**Kick-off: tethered underwater rescue drone with scanning sonar**

Our customer equips fire brigades and harbour rescue teams. They need a small remotely operated vehicle that finds people and objects in murky water before a diver goes in. Crews launch it by hand from boats and quays, often at night. We plan 3,000 a year.

**What it must do**
- Work at 150 m in salt water, sealed to IP68, from -10 to 45 °C.
- Run 4 hours on a charge at a mean draw of 75 W.
- Reach 2 m/s ahead. Move in every direction, and turn to and hold any attitude, to look under hulls and into wrecks.
- Carry a 1.5 kg payload.
- Show live video, with at least 3,500 lm of light.
- Float level, within 150 g of neutral in the sea with the sonar fitted.
- Let a crew member in gloves change the battery on a wet deck within a minute, without tools. The battery must pass UN 38.3 for transport.

**Size and handling**
- At most 550 x 300 x 250 mm and 7 kg, sonar included.
- One person carries it in one hand.
- Crews haul it out by its tether: allow a pull of 172 N, about three times its weight.

**What it must fit**
- The customer's tether, 4 mm across, with one pair of wires.
- The customer's sonar: 83 mm across, 54 mm high, with three M4 threads in its side, two 44 mm apart and the third midway and 12 mm lower.
- Existing grabbers and brackets, which use M3 holes at 45 mm pitch.

**Cost and shop**
Works cost is to stay under 1,400 euros without the sonar. We are a machining and plastics firm. We have no qualified welding for pressure vessels, and final assembly is by hand at benches, so nothing may need skilled alignment.

# The design

## What the brief comes to in numbers

- **Depth:** 1025 x 9.81 x 150 = 1.51 MPa on every dry space.
- **Energy:** 75 W x 4 h = 300 Wh.
- **Recovery:** 172 N on the tether's anchor.
- **Carrying:** I budget 6.17 kg, so 60 N may hang from one side of the frame.
- **Transport:** a 150 g shock turns the battery's inside into about 1,760 N.

## Moving any way, from eight corners

Each thruster leans 42.5° up or down and 27° inboard. One unit of thrust then gives 0.66 ahead, 0.68 vertically and 0.33 sideways. Its levers about the middle of the hull are 69 mm in roll, 89 in pitch and 111 in yaw, so all six motions are driven.

| Choice | Taken | Alternative | Why it loses |
|---|---|---|---|
| Thrusters | eight slanted: 5.3 units ahead, 5.4 vertical, 2.7 sideways | four level at 45° and four upright: 2.8, 4.0, 2.8 | about half the push ahead from as many motors |
| Dry space | cabin and separate battery pod | one hull | each battery change opens the electronics on a wet deck |
| Body | two end shells joined by rods and rails | closed fairing | long moulds, and a broad side against sideways motion |
| Motors | flooded, windings potted | dry, with shaft seals | eight moving seals at 1.5 MPa, against the cost aim |
| Cells | 24 | 18 | 227 Wh / 75 W = 3.0 h |

## A hull sized by its cells

Twenty-four 18650 cells give 24 x 3.6 x 3.5 = 302 Wh, six in series and four in parallel. They lie 6 mm below the pod's axis to right the vehicle. The outermost cell then reaches 48 mm from the axis. With holders that guide in a 108 mm bore and 3 mm walls at the seals, the hull comes to 114 mm.

Between its seals the can is 2 mm thick, but for a 3 mm land at each cell holder. By the usual formula for a short tube it buckles at about 4.2 MPa over its full 213 mm, or 2.8 times the load. A 1 mm wall would buckle near 0.7 MPa. A plastic 2 mm wall would do so near 0.14 MPa.

The cabin's flat 5 mm bulkhead is harder worked: 0.75 x 1.51 x (47.5/5)² = 102 MPa at a held rim, against 276 for 6061-T6. The 5 mm window over a 35 mm opening sees 1.21 x 1.51 x (17.5/5)² = 22 MPa.

Without welding, each joint is a turned spigot with two O-rings and four M3 screws. A 2.5 mm cord in a 2.0 mm gap is squeezed by 20%.

## Propeller, motor and the current that feeds them

The propeller is 55.2 mm across with 55 mm of pitch. At 5,500 rpm, with a torque coefficient of about 0.04, it takes 0.04 x 1025 x 91.7² x 0.0552⁵ = 0.18 N m. The motor gives 0.03 N m/A: 0.18 lasting at 6 A and 0.21 at the 7 A limit. So no gearing is planned, but the coefficient is an estimate and leaves no margin: a tank run must show whether full speed lasts at 6 A or needs a finer pitch.

Thrust is about 0.3 x 1025 x 91.7² x 0.0552⁴ = 24 N. Two flanged ceramic bearings carry it, one at each end of a hollow post. An acetal wear ring 0.1 mm from the bell keeps sand out.

The pack is the limit. At 25 A it gives 540 W, or 68 W for each thruster, while full speed takes 0.18 x 576 = 104 W at each shaft. More cells would cost mass and length, so I propose less speed with all eight running, if the buyer agrees; that answer isn't in yet.

## Hauling, carrying and hanging things on

The tether is pressed into a cleat on the rear shell. The cleat's 4 mm plate alone would see 172 x 14 / 53 = 45 MPa at its root, about where ASA yields. A gusset stiffens it, and a 3 mm aluminium bridge between the upper rails stands behind it. If the bridge took everything, it would bend at 172 x 52 / 4 / 16.5 = 136 MPa, against about 195. The pull also lies 16 mm outside the line between the rail screws and twists the bridge, so a pull test must settle it.

The four 8 mm side rods crank outward round the ducts. One rod alone, carrying the vehicle by its middle, sees 60 x 341 / 4 / 50 = 102 MPa. The dimples that locate the float face inboard, the side then in compression.

The 6.5 mm rails carry the M3 holes at 45 mm. The sonar hangs from a folded bracket under the lower pair.

A top float, 265 cm³ of painted foam, is screwed on the upper pair. It lifts 265 x (1.025 - 0.25) = 205 g, less 4 g for its fixings. There it lies clear of the thrusters' jets, the lock plungers and the carrying hand, and a groove along its top takes the tether.

## Pieces, materials and processes

| Pieces | Material | Process | What it asks of the shape |
|---|---|---|---|
| Cabin, pod, bezel, card cap, lamp bodies and rings, motor bases, rotor caps | 6061-T6 | turned, milled or drilled where needed, hard anodised | round forms, flats only where fittings or saddles seat |
| End shells, floats | ASA | injection moulded | 2.5 and 2 mm walls, ribs, draft |
| Ducts | PC-ABS | injection moulded | struts and motor seat in one piece |
| Propellers | PBT-GF30 | injection moulded | blades that don't overlap |
| Cell holders, tray, cover | PC-ABS V0 | injection moulded | ribs in place of thickness |
| Side rods | 6061-T6 | bent | 24 mm bends |
| Rails | 6061-T6 | sawn, milled | straight |
| Sonar bracket, bridge, camera plate, lamp straps | 5052-H32 | laser cut, bracket folded | one thickness each |
| Cell strips and links | copper | stamped | flat |
| Wear rings; cable clips | acetal | turned; moulded | – |
| Motor shafts | 316 | headed, ground | one collar |
| Trim weight | zinc | sawn, drilled | a block with one sloped end |
| Rail saddles | 6063-T6 | sawn, drilled | one section throughout |
| Float cores; top float; cell pads | foam | moulded; milled and painted; cut | – |

At 24,000 ducts a year, moulding wins clearly on cost. The hull stays turned: a casting's pores could leak, and 3,000 a year hardly repay dies for six shapes.

**Bought:** motors, bearings, cells, protection board, camera, tether modem, sealed connectors, depth sensor, relief valve, lock plungers, LEDs, glass, foam floats for the load that bear 150 m (not in the model yet), O-rings and screws.

## Eleven leads to one housing

Eight thrusters, two lamps and the sonar each have a 4.2 mm lead with an M12 plug. All plug into flats round the cabin's rear housing. The rear thrusters' leads run forward along the side rods, through clips and through eyes in the floats. The front ones run aft through clips. The eyes open inboard, and each lead is pressed in past barbs. Its plug goes on once the lead is threaded.

## Building it, and changing the battery

1. Build the thrusters and lamps, and screw them into the shells from inside.
2. Fit the ports to the rear housing, stack boards and camera on it, and close the cabin with the front cup.
3. Clamp on the rails, then add bracket, front shell, side rods with floats, rear shell, rear bridge and top float.
4. Build the cells up on the pod's lid, and close it with can and tail. Slide the pod in, screw in its two lock plungers, fit the sonar and plug in the leads.

Spigots, saddles and sockets locate the main pieces. The cup, can and tail are only turned until their screw holes line up. To change the battery, the crew pulls two spring plungers and draws the pod aft by a lip 4 mm deep. A cone and a flared keyway guide the next one in.

## Check against the brief

| Target | Verdict |
|---|---|
| 550 x 300 x 250 mm | met: 480 x 266 x 218 |
| 7 kg | met: 6.17 kg budgeted |
| 150 m, IP68 | to be tested; the bulkhead's central hole raises its stress above the figure given, to about 2 x 68 = 136 MPa of 276 at the hole's edge |
| 4 h at 75 W | to be tested; the rated capacity gives 302 / 75 = 4.03 h, so cold or aged cells will fall short; may a second pod finish the 4 hours then, or does the buyer want a longer, heavier pod with more cells? |
| 2 m/s | probably missed: estimated 1.4 to 1.9; will 1.4 do for the buyer, since 2 could take up to 540 x (2/1.4)³ = 1,570 W, and so a larger pack and stronger motors? |
| Every direction and attitude | all six motions are driven; holding an attitude is to be tested |
| 1.5 kg payload | met for strength: 18 N x 44 / 171 = 4.6 MPa of 195 in the bracket; for long carries, foam floats to tie on the load are to come in the box, with 1.5 kg of lift in all, but have still to be drawn |
| Live video, 3,500 lm | to be tested; the two LEDs give 2 x 2,000, but their frosted glass takes part of it; it must pass 3,500 / 4,000 = 88%, or give way to clearer glass |
| Level, within 150 g of neutral | to be tested; without the top float, displacement is estimated at 5.9 kg of sea water, so 6.1 kg would be too heavy by 200 g, which misses the target. The top float displaces 0.27 kg and weighs 0.07 kg with its fixings: 5.9 + 0.27 = 6.17 kg against 6.1 + 0.07 = 6.17 kg. Half its lift would leave only 50 g for errors in the estimate. It costs some drag |
| -10 to 45 °C | to be tested; in water of 45 °C the pack starts only 5 K below the 50 °C from which thrust is cut, so the current it can hold there must be worked out |
| Battery change in a minute, in gloves | no tools needed; the time, and a gloved grip on the 4 mm lip, are to be tested |
| UN 38.3 | to be tested; the tray's spines see 34 MPa. With seats 2 mm high on the 2.5 mm plate, the edges of its pillar holes would see an estimated 52 of 55, too little margin to keep lithium cells from breaking loose and catching fire. Tray and cover therefore have 3 mm seats round these holes, with 12 mm screws and studs to match: in bending, 52 x (4.5 / 5.5)² = 35 MPa |
| One-hand carry | to be tested; the rod sees 102 MPa of 276, but each shell must also lead 30 N from the rod's socket past its duct openings |
| 172 N on the tether | to be tested; 136 MPa of 195 in the bridge, without the twist |
| Tether, sonar, M3 at 45 mm | met: the 4 mm tether presses through 3.4 mm slots, and its pair has a two-pin socket; the bracket's holes lie 44 mm apart with the third midway and 12 mm lower, and it leaves 42 mm for the sonar's radius of 41.5; the rails' holes are 45 mm apart |
| No vessel welding, no skilled alignment | met: screwed joints on turned spigots |
| 1,400 euros | not costed; served by flooded motors, eight like thrusters and moulded ducts, but bought parts, machine times and assembly must be added up before release |

Two further trade-offs are mine, and both stay open. Full current lasts an estimated 17 minutes in 20 °C water before the pack's heat cuts thrust; is that long enough for the buyer? The centre of buoyancy lies only about 6 mm above the centre of mass, of which the top float gives 200 x 75 / 6,170 = 2.4 mm. This makes tilting easy but leaves levelling largely to the thrusters. Just 1 mm between the two centres lengthwise tilts the vehicle by about 9°, so both must be worked out, and the trim weight or the pack shifted to suit, before it can be said to float level.

design.py (build123d, millimetres) builds the pieces and their assembly, and ends with product, the parts list, where each made piece names the folder of its shop programs. Its other words: bodies: what moves as one, the first standing still; joins: how the copies of a body hold; joints: a tree, each at 0 in the pose drawn; after: joints that move first; order: each copy with the way it comes from, and how far; show: about six seconds of the product at work; comes_out: pulls right out; yearly: how many are made in a year; spec: the ratings, loads, sizes and flows of such a product; drives: what moves each axis; tools: tool points with their payload; balances: it walks, flies, swims or balances; harnesses: wires and cables with their ends, holds and runs, cut to length. Part 1 of 4:

FILE: design.py
"""Eight-thruster underwater rescue ROV with a scanning sonar.

x points to the vehicle's left, y aft, z up. Hull pieces and shells are built along their own z, which is
the distance from midships toward their end of the vehicle, with their own y up.
"""
import functools
import math

from build123d import *


# ---------------------------------------------------------------- frame
AXIS_HEIGHT = 133
ROD_D, ROD_X, ROD_Z, ROD_END_X, ROD_END = 8, 98.5, 41.7, 124.5, 174
CRANK_AT, CRANK_ANGLE, CRANK_R = 117, 42, 24
ROD_SCREW_AT, ROD_PAD_X, ROD_SOCKET_AT, ROD_SCREW_X, HEAD_POCKET = 170.5, 132, 165, 130.8, 6
RAIL_D, RAIL_X, RAIL_Z, RAIL_FORE, RAIL_AFT = 6.5, 26, 58, 164, 176
RAIL_PITCH, RAIL_FLAT, RAIL_FLAT_W, RAIL_TAP = 45, 2.5, 7, 9
SADDLE_Y, SADDLE_W, SADDLE_L, SADDLE_FOOT, SADDLE_TOP, SADDLE_ROUND = -17, 9.2, 9.7, 48, 63, 2
SADDLE_SLIT, SADDLE_SEAT = 1, 10
RAIL_HOLES = [SADDLE_Y + RAIL_PITCH * k for k in range(-2, 4)]
FLOAT_L, FLOAT_W, FLOAT_WALL = 126, 21, 2
FLOAT_TOP, FLOAT_WAIST, FLOAT_EAR, FLOAT_STEP = 18, -11, -20, (37, 47)
FLOAT_SCREWS = [(x, -6.5) for x in (-53, 0, 53)]
FLOAT_SCREW_SEAT, FLOAT_EYE = 4, (-14.5, -4.5)
CORE_L, FLOAT_PEG, PEG_DEPTH, PEG_BOSS, PEGS_AT = 119, 4, 1.5, 6, (-26, 26)
FOAM_DENSITY = 250  # kg/m3 of rigid closed-cell polyurethane, which crushes at about 4 MPa
LEAD_D, TAIL_D = 4.2, 4.8  # a lead, and the moulded tail that seals round it
EYES_AT, EYE_THROAT, EYE_GRIP, EYE_LIP_L, EYE_WINDOW = (-53, 53), 3.4, 0.2, 3.5, (4.7, 5)
EYE_LIPS_AT = [x + dx for x in EYES_AT for dx in (-4, 4)]
TETHER_D = 4
CLIP_AT, CLIP_W, CLIP_REACH, CLIP_LEAN, CLIP_RIM = 92, 6, 7.6, 20, 1.1

# ---------------------------------------------------------------- end shells
WALL, SKIRT, EDGE_ROUND, DRAFT = 2.5, 7.5, 3.5, 1.5
# A quarter of the outline, from the waist round a lobe to the crown.
LOBE = [(109, 0), (113.5, 12), (125, 25), (131, 43), (125.5, 62), (109, 75.5), (91, 79), (67, 73), (51.5, 62), (38, 54)]
CROWN = {"front": [(20, 52.5), (0, 56)], "rear": [(20, 47), (0, 45)]}
# Bezier net of the swept-back face: rows from the waist up, columns from the middle out.
WING_NET = [(198, 225, 182, 185), (200, 211, 216, 188), (125, 166, 164, 158), (145, 152, 146, 148)]
WING_SPAN, WING_RISE = 135, 85
DOME_R, DOME_AT, DOME_BLEND, NOSE_HOLE = 57.5, 158, 1.5, 66.6
FLANGE_R, FLANGE_HALF, FLANGE_Z, FRONT_BOSS_Z = 67.5, 38, (166, 170), 159
STAR_X, STAR_TIP, STAR_HALF = 106, 92, 10
SLEEVE_BORE, SLEEVE_Z, REAR_BOSS_Z, THUMB_D = 115, (166, 206), (168, 182), 8
HOOK_W, HOOK_TOP, HOOK_Z = 34, 85, (178, 182)
KEEL_W, KEEL_DEPTH, KEEL_Z, KEEL_BLOCK_W, KEEL_BLOCK_L = 36, 70, (194, 198), 19, 24
SLEEVE_MID = sum(HOOK_Z) / 2
SLEEVE_SWELL, SHUT_OFF = 0.5, 3.5  # the sleeve's draft to its parting; degrees at which the moulds' halves meet
LOBE_RIBS = [((112, 24), (118, 19)), ((113, 33), (127, 31)), ((111, 54), (126, 57)), ((108, 60), (119, 66)),
             ((91, 71), (93, 77)), ((100, 19), (104, 14)), ((82, 71.5), (82, 76))]
# A lower rib runs round each duct, from one radial rib or boss to the next.
RING_RIBS = [((82, 72.8), (91.7, 73.2)), ((92, 73.2), (104, 69)), ((107.5, 66), (112.3, 62.6)), ((112.6, 62.2), (115, 57.2)),
             ((116.5, 53), (120.6, 46)), ((120.6, 37.5), (118.8, 32.4)), ((118.6, 31.9), (114.2, 22.5)), ((113.8, 22.2), (102, 16.5))]
RIB_T, LOBE_RIB_H, RING_RIB_H, BOSS_D = 1.6, 3.8, 2.5, 6
DOME_RIB_ANGLES, DOME_RIB_H = (58, 79), 1.5
# Fillets on the curved faces are given by their chord: R 1.25 between square walls, R 0.85 at the roots of ribs and bosses.
WALL_COVE, ROOT_COVE = 1.8, 1.2

# ---------------------------------------------------------------- thruster; z = 0 at the duct's outer mouth
MOUTH, TOE_IN, RISE = (76, 52.7, 182.6), 27, 42.5
DUCT_L, DUCT_MOUTH_R, DUCT_TAIL_R, DUCT_BORE_R, STRUT_Z = 41, 30, 31, 28.3, -35
DUCT_LUGS, LUG_T, LUG_W = [(106, 67.5, 150.5), (42, 48.5, 159), (115.5, 55, 162)], 3, 8.4
LUG_SLOPE, LUG_LAND = 0.04, (0.6, 0.08)  # a lug's land is so much wider, and its sides lean 4.5 degrees for the mould's shut-off
LUG_WEB, SLEEVE_WEB = (41.1, 50.4, 163), (40.3, 45.6)
HUB_R, SEAT_Z, SEAT_TIP, LEAD_BOSS_Z = 14, -33.5, -52, -37
BASE_D, BASE_T, BASE_SCREW_R, BASE_SCREW_Z = 25.28, 4, 8.5, -36
POST_D, POST_TOP = 10, -10.5
SHAFT_D, BEARING_D, BEARING_W, BEARING_FLANGE, ABUTMENT_D = 4, 8, 3, (9.2, 0.6), 5  # flanged ball bearing MF84
BOND_PLAY = 0.02  # for retaining compound: a press fit would pinch or crack the ceramic rings
BEARING_SEAT = BEARING_D + BOND_PLAY
STATOR_D, STATOR_Z, TAIL_R, TAIL_END = 19.6, (-28.5, POST_TOP), 7.4, -49
YOKE_D, YOKE_BORE, YOKE_Z, MAGNET_BORE = 25, 22.2, (-29, -6.5), 20.4
CAP_Z, CAP_BOSS_D, CAP_TOP, SET_SCREW_Z, SHAFT_FLAT = (-9, -5), 9, 0, -2.5, 1.5
WEAR_BORE, WEAR_TOP, WEAR_RIDGE_D, WEAR_RIDGE_T = 25.2, -25, 24, 1
PROP_R, PROP_PITCH, PROP_SKIRT, PROP_TIP, BLADE_Z = 27.6, 55, -24.4, 10, -11
PROP_SCREW_R, PROP_SCREW_Z = 8.3, -2.8
BLADE = [(10, 13, 2.2), (16, 18, 2.0), (21, 22, 1.7), (25, 21, 1.4), (28, 13, 1.2)]  # radius, chord, thickness

# ---------------------------------------------------------------- pressure hull
HULL_D = 114
EDGE_BREAK = 0.3
HULL_BORE, HULL_MOUTH, HULL_HOLLOW, DOME_WALL = 108, 109, 110, 2
FINE_PITCH, RELIEF_W, BAND_L, SPIGOT_L, SPIGOT_BORE, SPIGOT_PLAY = 1, 2, 8, 20, 101, 0.15
SEAL_ROOT, SEAL_CORD, SEAL_W, SEAL_AT = 104, 2.5, 3.3, (11, 15.5)
JOINT_SCREW_AT, JOINT_SINK, NOTCH_W, NOTCH_DEPTH = 4.5, 6.9, 5, 1.5
JOINT_TAP, BOSS_R, SCALLOP_R, POD_MOUTH, POD_SCREWS = 6.5, 5, 8, 86, (0, 90, 180, 270)  # 2.9 of metal stays behind each wet thread
HOUSING_END, SKIRT_BORE, SKIRT_LEAD_IN, BULKHEAD_Z, CABIN_JOINT = 10, 95, 3, (30, 35), 87
HOUSING_BORE, HOUSING_MOUTH, CHAMBER_Z = 103, 82, (35.2, 87)
KEY_AT, KEY_D, KEY_L, KEYWAY_W, KEYWAY_FLARE = 14.5, 5, 12, 6, 9
TEST_PORT_AT, TEST_THREAD = 25, 6
HOUSING_TOP = CABIN_JOINT + SPIGOT_L
PORT_FLOOR, PORT_THREAD, BIG_THREAD, POCKET_W, CARD_POCKET_W, POCKET_R = 55, 12, 16, 22, 29, 7
# Ports: degrees round the hull from the left side, and distance from midships.
THRUSTER_PORT = {"front": 44, "rear": 67}
LAMP_PORT, TETHER_PORT, CARD_PORT, SONAR_PORT, DEPTH_PORT = 56, (90, 44), (90, 71), (270, 72), (270, 46)
QUARTERS = {(1, 1): 45, (-1, 1): 135, (1, -1): 315, (-1, -1): 225}
LEAD_PORTS = [(a, z) for z in THRUSTER_PORT.values() for a in QUARTERS.values()] + [(0, LAMP_PORT), (180, LAMP_PORT), SONAR_PORT]
POCKETS = [(a, *THRUSTER_PORT.values(), POCKET_W) for a in QUARTERS.values()] + [
    *[(a, LAMP_PORT - 16, LAMP_PORT + 16, POCKET_W) for a in (0, 180)],
    (90, TETHER_PORT[1], CARD_PORT[1], CARD_POCKET_W), (270, DEPTH_PORT[1], SONAR_PORT[1], POCKET_W)]
PORTS = [(*p, PORT_THREAD) for p in (*LEAD_PORTS, TETHER_PORT, DEPTH_PORT)] + [(*CARD_PORT, BIG_THREAD)]
SOCKET_IN, SOCKET_FLANGE, SOCKET_HEX, PLUG_END = 7, 3, 7, 24
CARD_CAP_D, CARD_CAP_Z, CARD_NECK = 28, (6, 17), 22
LOCK_AT, LOCK_THREAD, LOCK_SEAT, LOCK_SPOT, LOCK_PIN, LOCK_TRAVEL = 16.5, 8, 56, 11.5, 4, 4
LOCK_GROOVE_W, LOCK_GROOVE_DEPTH, LID_CONE = 4.6, 3, (4.4, 9)
NOSE_R, NOSE_AT, NOSE_CEILING, NOSE_END, BEZEL_D, BEZEL_T = 53, 156, 193, 201.5, 66, 5
GLASS_D, GLASS_T, GLASS_AT, APERTURE, BEZEL_SCREW_R = 42, 5, 198, 35, 26.5
GLASS_GROOVE_D, GLASS_GROOVE_AT, CUSHION_T = 45.2, 198.8, 0.8
LID_FACE, LID_FLOOR, LID_JOINT = -29.5, -21, -4
TAIL_JOINT = 209  # the can is a tube with a tail of its own
TAIL_AT, TAIL_NECK_D, STERN = 212, 60, 273.5
LIP_D, LIP_T, GRIP_CHAMFER, VALVE_WELL_D, VALVE_AT = 68, 3, 0.5, 54, 266
BATTERY_PLUG_D, BATTERY_THREAD, BATTERY_THREAD_L, BATTERY_SOCKET_IN, AIR_WELL = 20, 26, 11, 22, 19.5
CONTACT_POST_D, CONTACT_POST_AT, CENTRE_PIN_D, PILOT_PINS = 11.6, -3.5, 4, [(3, 0), (4, 120), (5, 240)]
BOND_AT, LUG_EYE_T = (-37, 0), 0.8

# ---------------------------------------------------------------- electronics
BOARD_D, BOARD_T, BOARD_FLAT, STANDOFF_R, STANDOFF_L, STANDOFF_TAP = 99, 1.6, 44, 45, 20, 7.5
ESC_AT = HOUSING_TOP + STANDOFF_L
MAIN_AT = ESC_AT + BOARD_T + STANDOFF_L
PLATE_AT, PLATE_T, PLATE_R, CAMERA_PITCH = MAIN_AT + BOARD_T + STANDOFF_L, 1.5, 32, 28
CELL_D, CELL_L, CELL_PITCH, STRIP_T, STRIP_W, TAB_W, TAB_END = 18.4, 65, 19.5, 0.3, 10, 6, 41
COMPASS_AT, COMPASS_Y, COMPASS_HOLES, COMPASS_SIZE = PLATE_AT + PLATE_T + 10, 22.5, (13, -13), (36, 17)
MODEM_X, MODEM_SIZE, MODEM_ROWS = 26, (26, 36), 29
DESICCANT_SIZE, DESICCANT_Y = (30, 20, 4), -27  # keeps the window from misting in cold water
CELL_DROP = 6  # the cells lie low in the pod, to right the vehicle
CELL_GRID = [((i - 1.5) * CELL_PITCH, j * CELL_PITCH) for j in (-1, 0, 1) for i in range(4)]
PILLAR_Y, PILLAR_L, LID_PILLAR_L, TRAY_PILLAR_L, PILLAR_STUD, PILLAR_TAP = 37, 45, 35, 29, 12, 14
HOLDER_D, HOLDER_T, HOLDER_H, PACK_WASHER, WASHER_SEAT = 107, 2.5, 10, (3.2, 9, 0.8), 3
SPINE_X, SPINE_H, SPINE_T, SPINE_END, SPINE_CREST = 6.2, 22, 2.4, 43.4, 27
PACK_FILLET, SEAT_FILLET = 1, 0.4  # the smaller keeps clear of the washer
CROSS_RIBS, CROSS_RIB_T, RIB_END_H = [(10, 18, 34.4), (31, 13, 32.3)], 2, 3.2  # place, height and reach
PROBE_SIZE, PROBE_HOLE, PROBE_Y = (2.5, 5, 12), 8, CELL_PITCH / 2
TRAY_SIZE, TRAY_H, COVER_H, COVER_WALL, CELL_PAD, LINER_T = (70, 88, 22), 6.5, 18, 1.2, (66, 48, 2.5), 0.15
BMS_AT = LID_FLOOR + LID_PILLAR_L  # the pack's place in its pod trims the vehicle level
TRAY_SEAT = BMS_AT + BOARD_T + TRAY_PILLAR_L
TRAY_AT = TRAY_SEAT + PACK_WASHER[2] + WASHER_SEAT + HOLDER_T
COVER_AT = TRAY_AT + 3 * PILLAR_L
COVER_SEAT = COVER_AT + HOLDER_T + WASHER_SEAT
CELLS_AT = (TRAY_AT + COVER_AT) / 2 - CELL_L - STRIP_T
LAYERS_AT = [CELLS_AT, CELLS_AT + CELL_L + 2 * STRIP_T]
HOLDERS_AT = [z + (CELL_L - HOLDER_H) / 2 for z in LAYERS_AT]

# ---------------------------------------------------------------- lamps and sonar
LAMP_X, LAMP_HOLE, LAMP_FACE, LAMP_D, LAMP_THREAD, LAMP_PITCH = 69, 23, 198.5, 26.5, 24, 0.75
LAMP_BACK, LAMP_NECK_D, LAMP_TAIL, LAMP_EAR, LED_AT, LENS_AT, LENS_T = 189.5, 19, 181, 18.5, 191, 194.8, 2.5
LAMP_BOSS_Z, LAMP_LEAD_X, POTTING_D, POTTING_L = LAMP_BACK - 1.6, -4.8, 7, 7
LAMP_PILOTS = 9.5, 8.6  # depths for the inboard screw and for the outboard one, over which the face sweeps back
LAMP_SEAT_D, LAMP_SEAT_Z, LAMP_SEAT_SLOPE = 31.6, LAMP_FACE - 1.5, 0.3
LED_D, LED_T, EMITTER, LED_SCREWS, LED_TAP, PAD_T, PAD_GAP = 14.5, 1, 5, [(0, 4.8), (0, -4.8)], 5.5, 0.3, 0.25
SONAR_Y, SONAR_D, SONAR_CAP_D, SONAR_Z = 26, 76, 83, (-AXIS_HEIGHT, -100, -79)
SONAR_BOSSES, SONAR_BOSS_D = [(22, -111), (-22, -111), (0, -123)], 12
BRACKET_T, BRACKET_R, BRACKET_W, BRACKET_Y, BRACKET_FOOT_R, BRACKET_NOSE_R = 4, 4, 64, (-24, 68), 18, 5
BRACKET_FOOT, BRIDGE_T, BRIDGE_W = SONAR_Z[0] + 0.5, 3, 11
GLAND_H, TOOTHED_WASHER = 8, (3.2, 6, 0.4)
TRIM_SIZE, TRIM_Y, TRIM_HOLES, TRIM_SINK, TRIM_RAMP = (40, 64, 5), 19, (-20, 20), 9.2, 60
TOP_FLOAT_SIZE, TOP_SPACER, TETHER_GROOVE = (112, 108, HOOK_TOP - RAIL_Z - RAIL_D / 2), 6, (8, 12)

SLOPE = math.tan(math.radians(DRAFT))
LOW = (Align.CENTER, Align.CENTER, Align.MIN)
HIGH = (Align.CENTER, Align.CENTER, Align.MAX)
CUT = Mode.SUBTRACT
QUADRANT = Solid.make_box(200, 200, 300)


# ================================================================ helpers
def polar(r, degrees):
    return r * math.cos(math.radians(degrees)), r * math.sin(math.radians(degrees))


def corners(r):
    return [polar(r, a) for a in QUARTERS.values()]


def section(points):
    """Half section through (r, z); a third number is the radius of the arc that leads there, clockwise if positive."""
    with BuildSketch(Plane.XZ) as sketch:
        with BuildLine():
            for a, b in zip(points, points[1:] + points[:1]):
                if len(b) == 3:
                    RadiusArc(a[:2], b[:2], b[2])
                else:
                    Line(a[:2], b)
        make_face()
    return sketch.sketch


def turned(points):
    with BuildPart() as part:
        revolve(section(points), Axis.Z)
    return part.part


def ring(bore, outside, z0, z1):
    return turned([(bore / 2, z0), (outside / 2, z0), (outside / 2, z1), (bore / 2, z1)])


def peg(x, y, d, z0, z1, slope=0.0):
    """Round of diameter d at z0 that widens by slope a side on its way to z1."""
    plane, length = Plane((x, y, z0), x_dir=(0.6, 0.8, 0), z_dir=(0, 0, z1 - z0)), abs(z1 - z0)
    if slope:
        return Solid.make_cone(d / 2, d / 2 + slope * length, length, plane)
    return Solid.make_cylinder(d / 2, length, plane)


def tapped(at, along, d, pitch, depth):
    """A blind thread with the tap drill's run-on and point."""
    core, end = (d - pitch) / 2, depth + 2 * pitch
    return Plane(at, z_dir=along) * turned([(0, 0), (d / 2, 0), (d / 2, depth), (core, depth), (core, end), (0, end + 0.6 * core)])


def port_plane(angle, z, r=PORT_FLOOR):
    return Plane((*polar(r, angle), z), x_dir=(0, 0, 1), z_dir=(*polar(1, angle), 0))


def duct_plane(side=1, level=1):
    """A thruster's frame in its shell: z out of the mouth, leaning inboard and away from the waist."""
    flat, up = polar(1, RISE)
    ahead, inboard = polar(flat, TOE_IN)
    axis = Vector(-side * inboard, level * up, ahead)
    return Plane((side * MOUTH[0], level * MOUTH[1], MOUTH[2]), x_dir=Vector(0, 0, 1) - axis * axis.Z, z_dir=axis)


# ================================================================ end shells
def wing(x, y):
    def weights(t):
        b = [math.comb(4, i) * t ** i * (1 - t) ** (4 - i) for i in range(5)]
        return [b[0] + b[1], *b[2:]]
    across = weights(abs(x) / WING_SPAN)
    return sum(v * u * z for v, row in zip(weights(abs(y) / WING_RISE), WING_NET) for u, z in zip(across, row))


def face_z(x, y, end, under=0.0):
    """Height of a shell's face, or of the layer so far under it. In front the wings blend into the dome."""
    top = wing(x, y)
    lean = math.hypot(1, (wing(x + 0.1, y) - wing(x - 0.1, y)) / 0.2, (wing(x, y + 0.1) - wing(x, y - 0.1)) / 0.2)
    if end == "rear":
        return top - under * lean
    low, high = 120, 220
    for _ in range(30):
        z = (low + high) / 2
        gaps = (z - top) / lean, math.hypot(x, y, max(z - DOME_AT, 0)) - DOME_R
        inside = sum(math.exp(-(gap + under) / DOME_BLEND) for gap in gaps) > 1
        low, high = (z, high) if inside else (low, z)
    return z


def all_round(quarter):
    """The smooth curve through a quarter's points and on through their mirror images; its parameter counts the points."""
    half = [Vector(p) for p in quarter]
    half += [Vector(-p.X, p.Y, p.Z) for p in half[-2::-1]]
    lower = [Vector(p.X, -p.Y, p.Z) for p in half[-2:0:-1]]
    return Edge.make_spline(lower + half + lower, parameters=list(range(-len(lower), len(half) + len(lower)))).geom_adaptor()


def quarter_ring(points):
    curve = all_round(points)
    ends = [Vector(curve.DN(t, 1)) for t in (0, len(points) - 1)]
    return Wire([Edge.make_spline([Vector(p) for p in points], ends, parameters=list(range(len(points))), scale=False)])


def patches(rings, ruled=False):
    """Faces lofted through quarter rings of points."""
    return list(Shell.make_loft([quarter_ring(points) for points in rings], ruled).faces())


@functools.cache
def outline(end):
    """Points along a quarter of a shell's outline, each with its outward direction."""
    points = LOBE + CROWN[end]
    curve = all_round(points)
    at = lambda t: Vector(curve.Value(t))
    return [(at(k / 2), (at(k / 2 + 0.3) - at(k / 2 - 0.3)).cross(Vector(0, 0, 1)).normalized()) for k in range(2 * len(points) - 1)]


@functools.cache
def skin(end, under):
    """A quarter of one side of a shell (middle, face, rounded edge, skirt), and the points of the skirt's rim."""
    spokes, edge, steps = [], [], 16
    for k, (point, out) in enumerate(outline(end)):
        start, corner = Vector(polar(24, 90 * k / (len(outline(end)) - 1))), point - out * under
        plan = [start * (1 - t) ** 2 + (corner - out * 18) * 2 * t * (1 - t) + corner * t * t for t in (i / 60 for i in range(61))]
        line = Edge.make_spline([Vector(p.X, p.Y, face_z(p.X, p.Y, end, under)) for p in plan])
        radius, top = EDGE_ROUND - 0.8 * under, line @ 1
        spokes.append([line @ ((1 - radius / line.length) * i / steps) for i in range(steps + 1)])
        down = out * SLOPE - Vector(0, 0, 1)
        knee = top + down * radius
        edge.append((spokes[-1][-1] / 4 + top / 2 + knee / 4, knee, top + down * (top.Z - face_z(point.X, point.Y, end) + SKIRT)))
    rings, (bend, knee, rim) = list(zip(*spokes)), zip(*edge)
    middle = patches([[(p.X * (0.8 - under / 10), p.Y * (0.8 - under / 10), 218 - under) for p in rings[0]], rings[0]], True)
    return [flat_end(middle, -1), *middle, *patches(rings), *patches([rings[-1], bend, knee]), *patches([knee, rim], True)], rim


def flat_end(faces, which):
    """The flat sector that closes a quarter's lowest (0) or highest (-1) edges."""
    arc = Wire([face.edges().sort_by(Axis.Z)[which] for face in faces])
    return Face(Wire([*arc.edges(), *(Edge.make_line(arc @ t, (0, 0, (arc @ 0).Z)) for t in (0, 1))]))


def lies_in(shape, axis):
    return all(abs(tuple(p)[axis]) < 1e-3 for p in shape.vertices()) and abs(tuple(shape.center())[axis]) < 1e-3


def quarter_solid(faces):
    sides = [Face(Wire([edge for face in faces for edge in face.edges() if lies_in(edge, axis)]).close()) for axis in (0, 1)]
    return Solid(Shell(faces + sides))


def fourfold(upper, lower=None):
    """A quarter with its mirror images in both middle planes; the lower half may come from a quarter of its own."""
    above, below = ([face for face in quarter.faces() if not (lies_in(face, 0) or lies_in(face, 1))] for quarter in (upper, lower or upper))
    faces = above + Compound(below).mirror(Plane.XZ).faces()
    return Solid(Shell(faces + Compound(faces).mirror(Plane.YZ).faces()))


def rim_land(end):
    return patches([skin(end, 0)[1], skin(end, WALL)[1]], True)


def under_face(solid, x, y, end, under=WALL / 2):
    """Ends a boss or a hole so far under the shell's face."""
    z = lambda dx, dy: face_z(x + dx, y + dy, end, under)
    normal = Vector(z(-3, 0) - z(3, 0), z(0, -3) - z(0, 3), 6)
    return solid.split(Plane((x, y, z(0, 0)), z_dir=normal), Keep.BOTTOM)


def cove(corner, up, along, chord):
    """Three points of the fillet between two faces that leave a corner in these directions; its ends lie just under them."""
    leg = chord / (up - along).length
    a, b = corner + up * leg - along * 0.06, corner + along * leg - up * 0.06
    return a, (a + b + corner) / 3, b


def root(point, out, end, way=-1):
    """Where an upright wall that faces out meets the inside of a shell, or with way 1 its face; and the directions of the two from there."""
    corner, ahead = (Vector(p.X, p.Y, face_z(p.X, p.Y, end, WALL * (way < 0))) for p in (point, point + out))
    return corner, Vector(0, 0, way), (ahead - corner).normalized()


def bead(roots, chord, closed=False):
    """The fillet along a row of corners."""
    sections = []
    for corner, up, along in roots:
        arc = cove(corner, up, along, chord)
        heel = corner - (up + along) * 0.35
        sections.append(Wire([Edge.make_three_point_arc(*arc), Edge.make_line(arc[2], heel), Edge.make_line(heel, arc[0])]))
    return Solid.make_loft(sections + sections[:closed])


def run_out(roots):
    """Sinks the last corner of a row, so that its fillet fades into the faces."""
    corner, up, along = roots[-1]
    return roots[:-1] + [(corner - (up + along) * 0.3, up, along)]


def rib(points, end, height):
    """A drafted rib with filleted roots on the inside of a shell, from one point to another."""
    start, stop = map(Vector, points)
    across, sections = (stop - start).normalized().cross(Vector(0, 0, 1)), []
    for k in range(5):
        p = start + (stop - start) * k / 4
        top, sides, crest = Vector(p.X, p.Y, face_z(p.X, p.Y, end, WALL * 0.8)), [], []
        for out in (across, -across):
            corner, up, along = root(p + out * RIB_T / 2, out, end)
            arc = cove(corner, up, along, ROOT_COVE)
            crest.append(corner + up * height - out * (0.06 + 0.012 * height))
            sides += [Edge.make_line(crest[-1], arc[0]), Edge.make_three_point_arc(*arc), Edge.make_line(arc[2], top)]
        sections.append(Wire([Edge.make_line(*crest), *sides]))
    return Solid.make_loft(sections)


def screw_boss(x, y, z, end):
    return under_face(peg(x, y, BOSS_D, z, z + 30, SLOPE), x, y, end)


def boss_roots(x, y, z, d, slope, end, angles):
    """Round a boss that has diameter d at z, and widens toward the shell."""
    roots = []
    for out in (Vector(polar(1, a)) for a in angles):
        corner = Vector(x, y, z)
        for _ in range(3):
            corner, up, along = root(Vector(x, y) + out * (d / 2 + slope * (corner.Z - z)), out, end)
        roots.append((corner, (up - out * slope).normalized(), along))
    return roots


def boss_fillet(x, y, z, end):
    return bead(boss_roots(x, y, z, BOSS_D, SLOPE, end, range(-80, 280, 30)), ROOT_COVE, True)


def rod_pad_plan(z):
    rise = z - ROD_SOCKET_AT
    return Pos(ROD_PAD_X - 6.75 - 0.02 * rise, ROD_Z, z) * RectangleRounded(13.5, 12 + 0.04 * rise, 4)


def rod_pad():
    """The socket for a side rod, with the flat that its screw bears on."""
    plans = [rod_pad_plan(ROD_SOCKET_AT + rise) for rise in (0, 20)]
    with BuildPart() as pad:
        loft(plans, ruled=True)
    return pad.part


def rod_pad_fillet(end):
    """Round the pad's inboard side, from the skirt to the skirt."""
    roots = []
    for angle in range(65, 296, 10):
        corner = Vector(0, 0, ROD_END)
        for _ in range(2):
            plan = rod_pad_plan(corner.Z).wire()
            point = plan.closest_points(Edge.make_line((ROD_END_X, ROD_Z, corner.Z), Vector(ROD_END_X, ROD_Z, corner.Z) + polar(20, angle)))[0]
            corner, *ways = root(point, plan.tangent_at(point).cross(Vector(0, 0, 1)), end)
        roots.append((corner, *ways))
    return bead(roots, ROOT_COVE)


def flange_fillet():
    """Between the front flange and the dome."""
    face, roots = Shell(skin("front", 0)[0]), []
    for x in range(2, 39, 4):
        corner, above = (face.find_intersection_points(Axis((x, 0, FLANGE_Z[1] + rise), (0, 1, 0)))[-1][0] for rise in (0, 1.2))
        roots.append((corner, (above - corner).normalized(), Vector(0, 1, 0)))
    return bead([(Vector(-p.X, p.Y, p.Z), *ways) for p, *ways in roots[1::-1]] + run_out(roots), WALL_COVE)


def sleeve_fillet(way):
    """Between the battery's sleeve and a wing, inside or with way 1 outside."""
    r, roots = SLEEVE_BORE / 2 + WALL, []
    for out in (Vector(polar(1, a)) for a in range(-4, 57 if way > 0 else 49, 4)):
        corner, _, along = root(out * (r + SLEEVE_SWELL), out, "rear", way)
        widest = Vector(corner.X, corner.Y, face_z(out.X * r, out.Y * r, "rear", WALL / 2))
        up = (out * r + Vector(0, 0, SLEEVE_Z[way > 0]) - widest).normalized()
        roots.append((widest + up * (corner.Z - widest.Z) / up.Z, up, along))
    return bead(run_out(roots) if way > 0 else roots, WALL_COVE)


def flange_plan(inside):
    with BuildSketch(Plane.XY.offset(FLANGE_Z[0])) as sketch:
        Circle(FLANGE_R)
        Polygon((0, 0), polar(120, 90 - FLANGE_HALF), polar(120, 100), align=None, mode=Mode.INTERSECT)
        Polygon((-30, 0), (60, 0), *inside, (-30, inside[-1][1]), align=None, mode=CUT)
    return sketch.sketch


def skirt_gaps(end):
    """Where the skirt stops short: behind the flange, or round the sleeve and the rails' sockets."""
    if end == "front":
        corner = polar(FLANGE_R + 22, 90 - FLANGE_HALF)
        return [drafted(Face(Wire.make_polygon([(x, y, FLANGE_Z[0]) for x, y in ((0, 0), corner, (-12, corner[1]))])), -40, -3)]
    return [peg(0, 0, SLEEVE_BORE + 2 * WALL + 2.6, SLEEVE_Z[0] + 2.5, 130, 0.05), drafted(Pos(0, 71, SLEEVE_MID) * Face.make_rect(2 * RAIL_X + 11.2, 52), -50, -3)]


def star_vent():
    """The three-pointed vent beside a lamp."""
    with BuildPart() as vent:
        for z, w in ((185, 0.6), (203, 1.0)):
            with BuildSketch(Plane.XY.offset(z)):
                with BuildLine():
                    a, b, c = (STAR_TIP - w, w), (STAR_X - w, STAR_HALF + w), (STAR_X + w, STAR_HALF + w - 0.5)
                    RadiusArc(a, b, -17)
                    Line(b, c)
                    mirror(about=Plane.XZ)
                    Line(a, (a[0], -w))
                    ThreePointArc(c, (STAR_X + w - 2.5, 0), (c[0], -c[1]))
                make_face()
        loft(ruled=True)
    return vent.part


def shell_windows(end):
    return [star_vent()] + [peg(0, 0, NOSE_HOLE, 196, 220, 0.01)] * (end == "front")


def hook_plan():
    """The cleat that takes the tether's pull; the tether is pressed in through two flared slots."""
    with BuildSketch(Plane.XY.offset(HOOK_Z[1])) as sketch:
        Polygon((-11, SLEEVE_BORE / 2 + 0.8), (11, SLEEVE_BORE / 2 + 0.8), (6, 66), (6, 76), (-6, 76), (-6, 66), align=None)
        with Locations((0, HOOK_TOP - 9)):
            RectangleRounded(HOOK_W, 18, 5)
        with Locations((-9.2, HOOK_TOP - 11), (9.2, HOOK_TOP - 11)):
            RectangleRounded(6.4, 6, 2, mode=CUT)
        jaw, foot = 6.2 + 0.85 * TETHER_D, HOOK_TOP - 18
        for s in (1, -1):
            Polygon(*[(s * x, foot + y) for x, y in ((6.2, -0.5), (jaw + 1.8, -0.5), (jaw, 2.5), (jaw, 5.5), (6.2, 5.5))][::s], align=None, mode=CUT)
        fillet([v for v in sketch.vertices() if jaw - 0.1 < abs(v.X) < jaw + 1.8 and foot - 0.1 < v.Y < foot + 3], 1.2)
    return sketch.sketch


def keel_plan():
    """The lug that steadies a grabber arm."""
    with BuildSketch(Plane.XY.offset(KEEL_Z[0])) as sketch:
        with Locations((0, 10 - KEEL_DEPTH)):
            RectangleRounded(KEEL_W, 20, 3)
        Circle(SLEEVE_BORE / 2 + 1, mode=CUT)
    return sketch.sketch


def drafted(plan, amount, taper=DRAFT):
    """A level plan drawn out along z, its sides leaning in by taper."""
    prism = Solid.extrude(plan.face(), (0, 0, amount))
    sides = [face for face in prism.faces() if abs(face.normal_at().Z) < 0.5]
    return prism.draft(sides, Plane(plan.face().center(), z_dir=(0, 0, amount)), taper) if taper else prism


def sleeve_pad(level, half, z, rise=0.7):
    """A land on the battery's sleeve that runs up to what stands on it."""
    r, z0 = SLEEVE_BORE / 2 + WALL, SLEEVE_Z[0] + rise
    band = turned([(r - rise, z0), (r + rise, z0), (r + rise + 0.012 * (z + 0.3 - z0), z + 0.3), (r - rise, z + 3)])
    return band & drafted(Pos(0, level * r, z0 - 1) * Face.make_rect(2 * half, 30), 40, -0.7)


def sleeve_parting(r):
    """Where the sleeve is widest: inside the wing that meets it."""
    (z0, z1), middle = SLEEVE_Z, SLEEVE_BORE / 2 + WALL
    return [(*polar(r, a), min(max(face_z(*polar(middle, a), "rear", WALL / 2), z0 + 2), z1 - 2)) for a in range(0, 91, 5)]


def rail_socket(centre, r, less=0.0):
    z0, z1 = REAR_BOSS_Z[0] + less, REAR_BOSS_Z[1] - less
    return Pos(centre) * Rot(0, 0, 66) * turned([(0, z0), (r, z0), (r + 0.3, SLEEVE_MID), (r + 0.25, z1), (0, z1)])


@functools.cache
def shell_features(end):
    """In a quarter of a shell: what stands on it, what is sunk from outside and from inside, and the holes for a duct and a rod screw."""
    bosses = [*(screw_boss(*lug, end) for lug in DUCT_LUGS), *(boss_fillet(*lug, end) for lug in DUCT_LUGS[::2]), rod_pad_fillet(end)]
    bosses += [under_face(peg(*LUG_WEB[:2], 5.2, LUG_WEB[2], 190, SLOPE), *LUG_WEB[:2], end, 0.6 * WALL),
               under_face(rod_pad(), ROD_END_X, ROD_Z, end), *(rib(points, end, LOBE_RIB_H) for points in LOBE_RIBS), *(rib(points, end, RING_RIB_H) for points in RING_RIBS)]
    inner = [peg(x, y, 2.4, z - 1, z + 7.3, -0.01) for x, y, z in DUCT_LUGS] + [peg(ROD_END_X, ROD_Z, ROD_D + 0.3, ROD_SOCKET_AT - 1, ROD_END + 0.5, -0.01)]
    inner.append(under_face(peg(ROD_END_X, ROD_Z, ROD_D - 1, ROD_END - 2, 190, -0.01), ROD_END_X, ROD_Z, end, WALL + 0.3))
    duct, screw = duct_plane(), Plane((ROD_END_X, ROD_Z, ROD_SCREW_AT), z_dir=(1, 0, 0))
    seat = ROD_SCREW_X - ROD_END_X
    pocket = turned([(0, 2), (1.65, 2), (1.7, seat), (HEAD_POCKET / 2, seat), (HEAD_POCKET / 2 + 0.33, 40), (0, 40)])
    slanted = [duct * Rot(0, 0, 200) * peg(0, 0, 2 * DUCT_TAIL_R + 0.8, -32, 110, 0.01), screw * pocket]
    rail = RAIL_X, RAIL_Z
    if end == "front":
        z0, z1 = FLANGE_Z
        flange = drafted(flange_plan([tuple(p - out * 0.6 * WALL)[:2] for p, out in outline(end)[-7:]]), z1 - z0)
        bosses += [flange.fillet(0.8, [flange.edges().group_by(Axis.Z)[-1].sort_by(SortBy.LENGTH)[-1]]),
                   Pos(rail) * turned([(0, FRONT_BOSS_Z), (4.55, FRONT_BOSS_Z), (4.75, z0), (3.5, z1 - 1.5), (0, z1 - 1.5)]),
                   under_face(peg(LAMP_X, 0, LAMP_SEAT_D, LAMP_SEAT_Z, 210, LAMP_SEAT_SLOPE), LAMP_X, 0, end, 0.8 * WALL),
                   bead(run_out(boss_roots(LAMP_X, 0, LAMP_SEAT_Z, LAMP_SEAT_D, LAMP_SEAT_SLOPE, end, range(174, 50, -12))), ROOT_COVE),
                   *(rib([polar(r, a) for r in (35, 49)], end, DOME_RIB_H) for a in DOME_RIB_ANGLES), flange_fillet()]
        inner += [peg(*rail, RAIL_D + 0.25, FRONT_BOSS_Z - 1, RAIL_FORE, -0.01), peg(LAMP_X, 0, LAMP_D + 0.3, LAMP_FACE, LAMP_BACK - 1, SLOPE)]
        r = LAMP_HOLE / 2
        outer = [peg(*rail, 3.3, RAIL_FORE, z1, 0.01), peg(*rail, HEAD_POCKET, z0 + 1.5, z1 + 8, SLOPE),
                 Pos(LAMP_X, 0) * Rot(0, 0, -90) * turned([(0, LAMP_FACE), (r - SLOPE, LAMP_FACE), (r, LAMP_FACE + 1), (r + 8, LAMP_FACE + 10), (0, LAMP_FACE + 10)])]
        for ear, depth in zip((LAMP_X - LAMP_EAR, LAMP_X + LAMP_EAR), LAMP_PILOTS):
            bosses += [screw_boss(ear, 0, LAMP_BOSS_Z, end), boss_fillet(ear, 0, LAMP_BOSS_Z, end)]
            inner.append(peg(ear, 0, 2.4, LAMP_BOSS_Z - 1, LAMP_BOSS_Z + depth, -0.01))
    else:
        r = SLEEVE_BORE / 2 + WALL
        front, back = ([(x, y, z) for x, y, _ in sleeve_parting(r)] for z in SLEEVE_Z)
        wall = patches([front, sleeve_parting(r + SLEEVE_SWELL), back], True)
        bosses += [quarter_solid(wall + [flat_end(wall[0::2], 0), flat_end(wall[1::2], -1)]), sleeve_pad(1, RAIL_X + 5.5, SLEEVE_MID), sleeve_fillet(1), sleeve_fillet(-1),
                   rail_socket(Vector(rail), 5), rail_socket(Vector(rail) * 0.945, 4.1, 0.3), under_face(peg(*SLEEVE_WEB, 4.2, SLEEVE_Z[0] + 0.5, 190, SLOPE), *SLEEVE_WEB, end, 0.7 * WALL)]
        inner += [peg(*rail, RAIL_D + 0.4, SLEEVE_Z[0] - 2, RAIL_AFT, -0.01), peg(0, 0, SLEEVE_BORE, SLEEVE_MID, 150, 0.01)]
        outer = [peg(*rail, 3.3, RAIL_AFT, REAR_BOSS_Z[1] + 1, 0.01), peg(*rail, THUMB_D + 0.6, REAR_BOSS_Z[1], 220, 0.01), peg(0, 0, SLEEVE_BORE, SLEEVE_MID, 220, 0.01)]
    return [boss & QUADRANT for boss in bosses], outer, inner, slanted


def shell_quarter(end):
    bosses, outer, inner, slanted = shell_features(end)
    quarter = quarter_solid(skin(end, 0)[0] + rim_land(end) + skin(end, WALL)[0])
    return Compound(quarter.cut(*skirt_gaps(end)).solids()).fuse(*bosses).cut(*shell_windows(end), *outer, *inner, *slanted)


def make_front_shell():
    whole = fourfold(shell_quarter("front"))
    with BuildPart() as shell:
        add(whole)
    return shell.part


def keel_hollow():
    return drafted(Pos(0, 5.9 - KEEL_DEPTH, KEEL_Z[1] + 0.5) * Face.make_rect(KEEL_BLOCK_W - 2 * WALL, 5.2), WALL - KEEL_BLOCK_L - 3.5, 1)


def keel_post():
    """The tapering post of the mould that forms the keel lug's back; the lug's land keeps within its flanks."""
    z = KEEL_Z[1]
    return drafted(Pos(0, 2.5 - KEEL_DEPTH, z) * Face.make_rect(KEEL_W + 0.1, 27), SLEEVE_Z[0] - z, -SHUT_OFF)


def stern_fittings():
    """For the upper quarter the cleat with its gusset; for the lower, turned up, the keel lug with its hollow block and its land."""
    bore = peg(0, 0, SLEEVE_BORE + 3, *SLEEVE_Z)
    block = drafted(Pos(0, 6.5 - KEEL_DEPTH, KEEL_Z[0] + 1) * Face.make_rect(KEEL_BLOCK_W, 12), -KEEL_BLOCK_L, 1) - bore
    lug = drafted(keel_plan(), KEEL_Z[1] - KEEL_Z[0]).cut(*(peg(side * (KEEL_W / 2 - 5), 5 - KEEL_DEPTH, 4.5, *KEEL_Z, 0.01) for side in (1, -1)))
    gusset = drafted(Pos(0, 68.5, HOOK_Z[0] + 1) * Face.make_rect(3, 19), -11.5, 1).split(Plane((0, 77, HOOK_Z[0]), z_dir=(0, 1, -1.6)), Keep.BOTTOM)
    upper, lower = [drafted(hook_plan(), HOOK_Z[0] - HOOK_Z[1], 0), gusset], [sleeve_pad(-1, KEEL_W / 2 + 1, KEEL_Z[0], 1) & keel_post(), lug - keel_hollow(), block - keel_hollow()]
    return [part & QUADRANT for part in upper], [part.mirror(Plane.XZ) & QUADRANT for part in lower]


def make_rear_shell():
    quarter = shell_quarter("rear")
    whole = fourfold(*(quarter.fuse(*fittings) for fittings in stern_fittings()))
    with BuildPart() as shell:
        add(whole)
    return shell.part


# ================================================================ frame
CRANK_RUN = (ROD_END_X - ROD_X) / math.tan(math.radians(CRANK_ANGLE))


def make_side_rod():
    """Along y, cranked outboard (+x) round the ducts. The float's dimples are inboard, where carrying compresses it."""
    out = ROD_END_X - ROD_X
    half = [(0, CRANK_AT), (out, CRANK_AT + CRANK_RUN), (out, ROD_END)]
    dimple = turned([(0, 0), (FLOAT_PEG / 2, 0), (FLOAT_PEG / 2, PEG_DEPTH), (0, PEG_DEPTH + 0.3 * FLOAT_PEG)])
    dimples = [Plane((-ROD_D / 2, y, 0), z_dir=(1, 0, 0)) * dimple for y in PEGS_AT]
    with BuildPart() as rod:
        with BuildLine() as path:
            FilletPolyline([(x, -y) for x, y in half[::-1]] + half, radius=CRANK_R)
        with BuildSketch(Plane((out, -ROD_END, 0), z_dir=(0, 1, 0))):
            Circle(ROD_D / 2)
        sweep(path=path.wire())
        with Locations((out, ROD_SCREW_AT, 0), (out, -ROD_SCREW_AT, 0)):
            Cylinder(1.5, 2 * ROD_D, rotation=(0, 90, 0), mode=CUT)
        add(dimples, mode=CUT)
    return rod.part


def make_rail():
    """Along y, with M3 accessory holes on milled flats."""
    ends = [tapped((0, y, 0), (0, way, 0), 3, 0.5, RAIL_TAP) for y, way in ((-RAIL_FORE, 1), (RAIL_AFT, -1))]
    with BuildPart() as rail:
        with BuildSketch(Plane.XZ.offset(-RAIL_AFT)):
            Circle(RAIL_D / 2)
        extrude(amount=RAIL_FORE + RAIL_AFT)
        add(ends, mode=CUT)
        for y in RAIL_HOLES:
            with Locations((0, y, 0)):
                Cylinder(1.65 if y == SADDLE_Y else 1.5, 2 * RAIL_D, mode=CUT)
            if y != SADDLE_Y:
                with Locations((0, y, RAIL_FLAT)):
                    Box(RAIL_D, RAIL_FLAT_W, 2, align=LOW, mode=CUT)
    return rail.part


def saddle_section():
    w, foot, top, slit = SADDLE_W / 2, SADDLE_FOOT - RAIL_Z, SADDLE_TOP - RAIL_Z, SADDLE_SLIT / 2
    with BuildSketch() as plan:
        Polygon((-w, foot), (w, foot), (w, -slit), (2.5, -slit), (2.5, slit), (w, slit), (w, top), (-w, top), align=None)
        fillet(plan.vertices().group_by(Axis.Y)[-1], SADDLE_ROUND)
    return plan.sketch


def make_rail_saddle():
    """Slit, so that its screw both pins and clamps the rail."""
    plan = saddle_section()
    with BuildPart() as saddle:
        extrude(plan, amount=SADDLE_L / 2, both=True)
        Cylinder(RAIL_D / 2 + 0.05, SADDLE_L, mode=CUT)
        Cylinder(1.65, 30, rotation=(90, 0, 0), mode=CUT)
    return saddle.part


@functools.cache
def float_body(under):
    """A float along x, y away from the waist, z outboard; or the room so far under its skin."""
    end, (a, b) = FLOAT_L / 2 - under, FLOAT_STEP
    rows = [(a + (b - a) * k / 4 + under / 2, FLOAT_WAIST + (FLOAT_EAR - FLOAT_WAIST) * f, 0) for k, f in enumerate((0, 0.12, 0.5, 0.88, 1))]
    rows += [(end - 1.5, FLOAT_EAR, 0), (end - 0.6, FLOAT_EAR, 0.4), (end - 0.15, FLOAT_EAR, 1.4), (end, FLOAT_EAR, 9.5 - under)]
    with BuildPart() as body:
        for x, low, less in [(-x, *rest) for x, *rest in rows[::-1]] + rows:
            less += under
            with BuildSketch(Plane.YZ.offset(x)):
                with Locations(((FLOAT_TOP + low) / 2, 0)):
                    SlotOverall(FLOAT_TOP - low - 2 * less, FLOAT_W - 2 * less)
        loft(ruled=True)
    return body.part


def eye_slot(width):
    y, z = FLOAT_EYE
    with BuildPart() as slot:
        with BuildSketch(Plane.YZ):
            with Locations((y, z - 5)):
                SlotCenterToCenter(10, width, rotation=90)
            Polygon((y - width / 2, z), (y - width / 2 - 0.2, z - 10), (y + width / 2 + 0.2, z - 10), (y + width / 2, z), align=None)
        extrude(amount=FLOAT_L, both=True)
    return slot.part


EYE_LIP_Z = FLOAT_EYE[1] - math.sqrt((LEAD_D - EYE_GRIP) ** 2 - EYE_THROAT ** 2) / 2


def eye_prism(x, points, length):
    """Along an eye, through points that are given across from its middle, and up from its throat."""
    with BuildPart() as prism:
        with BuildSketch(Plane.YZ.offset(x)):
            with Locations((FLOAT_EYE[0], EYE_LIP_Z)):
                Polygon(*points, align=None)
        extrude(amount=length / 2, both=True)
    return prism.part


def eye_lips(x):
    """Two barbs that press the seated lead into the eye's root, each with a lead-in of 27 degrees."""
    tip = EYE_THROAT / 2
    lip = [(tip + 0.7, 0.95), (tip, 0), (tip + 0.05, -0.55), (tip + 0.7, -1.85)]
    return [eye_prism(x, [(s * y, z) for y, z in lip][::s], EYE_LIP_L) for s in (1, -1)]


def eye_blade(x, width):
    return drafted(Pos(x, FLOAT_EYE[0]) * Face.make_rect(EYE_WINDOW[0], width), EYE_LIP_Z, 3)


def eye_window(x):
    """The backs of the barbs are moulded through it, from inside the float."""
    tip = EYE_THROAT / 2
    side = [(tip, 0), (tip + 0.56, 0.76), (EYE_WINDOW[1] / 2, 1 - EYE_LIP_Z)]
    return eye_prism(x, side + [(-y, z) for y, z in side[::-1]], 2 * EYE_LIP_L) & eye_blade(x, 2 * EYE_WINDOW[1])

def float_half(way):
    seat = -FLOAT_SCREW_SEAT
    bosses = [peg(x, y, 5 if way > 0 else 6.6, 0, way * 12, SLOPE) for x, y in FLOAT_SCREWS]
    if way < 0:
        bosses += [drafted(Pos(x, FLOAT_EYE[0] - 1.5, -0.6) * Face.make_rect(30, 10), -12, -1) for x in EYES_AT]
        bosses += [peg(x, 0, PEG_BOSS, 0.5 - ROD_D / 2, -12, 0.05) for x in PEGS_AT]
    outside, room = float_body(0), float_body(FLOAT_WALL).cut(*bosses)
    eyes = [eye_slot(LEAD_D).cut(*(lip for x in EYE_LIPS_AT for lip in eye_lips(x))), *map(eye_window, EYE_LIPS_AT)]
    with BuildPart() as half:
        add(outside.cut(room))
        split(bisect_by=Plane.XY.offset(0.02 * way), keep=Keep.TOP if way > 0 else Keep.BOTTOM)
        Cylinder(ROD_D / 2, 2 * FLOAT_L, rotation=(0, 90, 90), mode=CUT)
        for x, y in FLOAT_SCREWS:
            add([peg(x, y, 1.8, 0, 6.3, -0.01)] if way > 0 else [peg(x, y, 2.5, 0, seat, 0.01), peg(x, y, 4.4, seat, -12, SLOPE)], mode=CUT)
        if way < 0:
            for eye in eyes:
                add(eye, mode=CUT)
            add([peg(x, 0, FLOAT_PEG - 0.2, PEG_DEPTH - 0.2 - ROD_D / 2, -1 - ROD_D / 2, 0.02) for x in PEGS_AT])
            add([peg(x, 0, 2.1, 0, -7.6, -0.01) for x in PEGS_AT], mode=CUT)
    return half.part


def make_float_outer():
    return float_half(1)


def make_float_inner():
    """With two pegs for the rod, and an eye at each end, into which the rear thruster's lead is pressed past two pairs of barbs."""
    return float_half(-1)


def core_notches():
    """Room for the screws' bosses. The mould's halves shut on their walls in the rod's groove, so these lean 3.5 degrees."""
    plans = [Pos(1.1 * x, y - 3) * RectangleRounded(18.4, 13.8, 3.5) if x else Pos(x, y) * RectangleRounded(7.8, 17.4, 3.5) for x, y in FLOAT_SCREWS]
    return [drafted(plan, FLOAT_W / 2, -3.5) for plan in plans]


def make_float_core():
    """Closed-cell foam; two lie face to face round the rod and fill the float."""
    notches = core_notches()
    with BuildPart() as core:
        with BuildSketch(Plane.YZ):
            with Locations(((FLOAT_TOP + FLOAT_WAIST) / 2, 0)):
                SlotOverall(FLOAT_TOP - FLOAT_WAIST - 2 * FLOAT_WALL, FLOAT_W - 2 * FLOAT_WALL)
            Circle(ROD_D / 2, mode=CUT)
        extrude(amount=CORE_L / 2, both=True)
        split(bisect_by=Plane.XY)
        add([*(peg(x, 0, PEG_BOSS + 1.4, 0, FLOAT_W / 2, -SLOPE) for x in PEGS_AT), *notches], mode=CUT)
    return core.part


def make_top_float():
    """Foam that lies on the upper rails, with room for the saddles at both ends, so that it fits either way round. The tether lies in its groove."""
    w, length, h = TOP_FLOAT_SIZE
    seat = TOP_SPACER + RAIL_FLAT - RAIL_D / 2
    with BuildPart() as block:
        with BuildSketch():
            RectangleRounded(w, length, 10)
        extrude(amount=h)
        chamfer(block.edges().group_by(Axis.Z)[-1], 4)
        with Locations((0, 0, h)):
            Box(TETHER_GROOVE[0], 2 * length, TETHER_GROOVE[1], align=HIGH, mode=CUT)
        with Locations((RAIL_X, 0, h), (-RAIL_X, 0, h)):
            CounterBoreHole(3.1, 5, h - seat)
        with BuildSketch():
            with Locations([(s * RAIL_X, v * (RAIL_PITCH + 10)) for s, v in QUARTERS]):
                SlotCenterToCenter(20, 14, rotation=90)
        extrude(amount=4.5, mode=CUT)
    return block.part


def make_cable_clip():
    """Snaps on a side rod, and holds a lead at +x."""
    with BuildPart() as clip:
        with BuildSketch():
            Circle(ROD_D / 2 + CLIP_RIM)
            with Locations((CLIP_REACH, 0)):
                Circle(LEAD_D / 2 + CLIP_RIM)
                Circle(LEAD_D / 2 - 0.1, mode=CUT)
            Circle(ROD_D / 2 - 0.1, mode=CUT)
            Polygon((0, 0), polar(12, 130), (-12, 0), polar(12, 230), align=None, mode=CUT)
            with Locations((CLIP_REACH, 0)):
                Polygon((0, 0), polar(7, -48), (7, 0), polar(7, 48), align=None, mode=CUT)
        extrude(amount=CLIP_W / 2, both=True)
    return clip.part


def make_rear_bridge():
    """Ties the upper rails behind the tether cleat."""
    r = SLEEVE_BORE / 2 + WALL + 0.8 + BRIDGE_W / 2
    with BuildPart() as bridge:
        with BuildSketch():
            with BuildLine():
                arc = CenterArc((0, 0), r, 64, 52)
            SlotArc(arc, BRIDGE_W)
            with Locations((RAIL_X, RAIL_Z), (-RAIL_X, RAIL_Z)):
                Circle(THUMB_D / 2)
                Circle(1.65, mode=CUT)
        extrude(amount=BRIDGE_T)
    return bridge.part


# ================================================================ thruster
DUCT_WALL = [(DUCT_BORE_R + 0.35, -0.6), (DUCT_MOUTH_R, -0.6, 0.68), (DUCT_TAIL_R, 0.7 - DUCT_L, 1000),
             (DUCT_TAIL_R - 1.4, 0.5 - DUCT_L, 0.72), (DUCT_BORE_R, STRUT_Z, 26)]
SEAT_STEP = WEAR_BORE / 2 - 0.06
BULLET_R = HUB_R - 0.2


def on_bullet(under):
    """Where the ball of the motor's seat ends, so far under its skin."""
    r, z = polar(BULLET_R - under, -7)
    return r, SEAT_TIP + BULLET_R + z


SEAT_WALL = [(0, SEAT_TIP), (*on_bullet(0), -BULLET_R), (HUB_R, STRUT_Z), (SEAT_STEP, STRUT_Z), (SEAT_STEP - 0.03, SEAT_Z),
             (11.55, SEAT_Z), on_bullet(2.3), (0, SEAT_TIP + 2.3, BULLET_R - 2.3)]


def lug_post(x, y, z, grow=0.0, slope=LUG_SLOPE):
    """The tapering post, along a duct, that a lug is the top of, or the wider one of its land; and the lug's seat."""
    frame = duct_plane()
    at = frame.to_local_coords(Vector(x, y, z))
    seat = Plane(at, z_dir=frame.to_local_coords(Vector(x, y, z + 1)) - at)
    r, angle = math.hypot(at.X, at.Y), math.degrees(math.atan2(at.Y, at.X))
    with BuildPart() as post:
        for height in (-60, 12):
            with BuildSketch(Plane.XY.offset(height)):
                SlotCenterPoint(polar(r - 10, angle), (at.X, at.Y), LUG_W + grow + 2 * slope * (at.Z - height))
        loft(ruled=True)
        Cylinder(DUCT_MOUTH_R - 0.3, 200, mode=CUT)
    return post.part, seat


@functools.cache
def duct_moulding():
    """Shroud, three struts and the motor's bullet-shaped seat; three lugs lie square to the hull's axis."""
    wall, seat = section(DUCT_WALL), section(SEAT_WALL)
    bullet = turned([(0, SEAT_TIP + 1.3), (*on_bullet(1.3), 1.3 - BULLET_R), (on_bullet(1.3)[0], SEAT_Z), (0, SEAT_Z)])
    lugs = []
    for lug in DUCT_LUGS:
        post, face = lug_post(*lug)
        lugs.append(post.split(face, Keep.BOTTOM).split(face.offset(-LUG_T), Keep.TOP))
        band = turned([(DUCT_MOUTH_R - 0.2, STRUT_Z), (DUCT_TAIL_R - 0.3, 0.7 - DUCT_L), (DUCT_TAIL_R + 0.15, 0.7 - DUCT_L), (DUCT_TAIL_R + 0.55, 0), (DUCT_MOUTH_R - 0.2, 0)])
        lugs.append((lug_post(*lug, *LUG_LAND)[0] & band).split(face.offset(-0.5), Keep.BOTTOM))
    with BuildPart() as duct:
        revolve(wall, Axis.Z)
        for angle in (60, 180, 300):
            with BuildSketch(Plane.YZ.rotated((0, 0, angle)).offset(12)):
                Polygon((-1.6, STRUT_Z), (-1.2, 0.6 - DUCT_L), (1.2, 0.6 - DUCT_L), (1.6, STRUT_Z), align=None)
            extrude(amount=DUCT_TAIL_R - 12.8)
        revolve(seat, Axis.Z)
        for y in (BASE_SCREW_R, -BASE_SCREW_R):
            add(peg(0, y, 7.2, SEAT_Z, SEAT_TIP, SLOPE) & bullet)
            add([peg(0, y, 2.8, SEAT_Z, BASE_SCREW_Z), peg(0, y, 4.9, BASE_SCREW_Z, SEAT_TIP, 0.015)], mode=CUT)
        add(peg(-TAIL_R, 0, TAIL_D + 4.6, LEAD_BOSS_Z, SEAT_TIP, SLOPE) & bullet)
        add(peg(-TAIL_R, 0, TAIL_D + 1, SEAT_Z, SEAT_TIP, 0.03), mode=CUT)
        add(lugs)
    return duct.part


@functools.cache
def make_duct_a():
    moulding, holes = duct_moulding(), [lug_post(*lug)[1] * peg(0, 0, 3.3, 1, -LUG_T - 1) for lug in DUCT_LUGS]
    with BuildPart() as duct:
        add(moulding)
        add(holes, mode=CUT)
    return duct.part


def mirrored(part):
    with BuildPart() as other:
        add(part.mirror(Plane.XZ))
    return other.part


def make_duct_b():
    return mirrored(make_duct_a())


def blade_station(r, chord):
    """Half the chord, as a step round the hub and a step along it."""
    return polar(chord / 2, math.degrees(math.atan2(PROP_PITCH, 2 * math.pi * r)))


PROP_HUB = [(YOKE_D / 2 + 0.25, PROP_SKIRT), (HUB_R - 0.12, PROP_SKIRT), (HUB_R, BLADE_Z), (HUB_R - 0.2, CAP_Z[1]), (1.2, PROP_TIP, -45),
            (0, PROP_TIP), (0, PROP_TIP - 2.5), (11.4, CAP_Z[1], 42), (YOKE_D / 2 + 0.08, CAP_Z[1])]


@functools.cache
def make_propeller_a():
    """Three right-handed blades on a sleeve that slips over the yoke."""
    hub, room = section(PROP_HUB[:6] + [(0, PROP_SKIRT)]), turned([(0, PROP_SKIRT), *PROP_HUB[6:], PROP_HUB[0]])
    room = room.cut(*[peg(0, y, 6.6, CAP_Z[1], PROP_TIP, SLOPE) for y in (PROP_SCREW_R, -PROP_SCREW_R)])
    with BuildPart() as blade:
        for r, chord, thick in BLADE:
            y, z = blade_station(r, chord)
            with BuildSketch(Plane((r, 0, BLADE_Z), x_dir=(0, 1, 0), z_dir=(1, 0, 0))):
                with BuildLine():
                    for way in (1, -1):
                        ThreePointArc((-y, 0.4 * way - z), (0, way * thick * 0.6), (y, 0.4 * way + z))
                        Line((way * y, way * z - 0.4), (way * y, way * z + 0.4))
                make_face()
        loft()
        Cylinder(PROP_R, 60, rotation=(0, 0, 180), mode=Mode.INTERSECT)
    with BuildPart() as propeller:
        revolve(hub, Axis.Z)
        with PolarLocations(0, 3, 60):
            add(blade.part)
        add(room, mode=CUT)
        for y in (PROP_SCREW_R, -PROP_SCREW_R):
            add([peg(0, y, 2.3, CAP_Z[1], PROP_SCREW_Z), peg(0, y, 4.2, PROP_SCREW_Z, PROP_TIP, SLOPE)], mode=CUT)
    return propeller.part


def make_propeller_b():
    return mirrored(make_propeller_a())
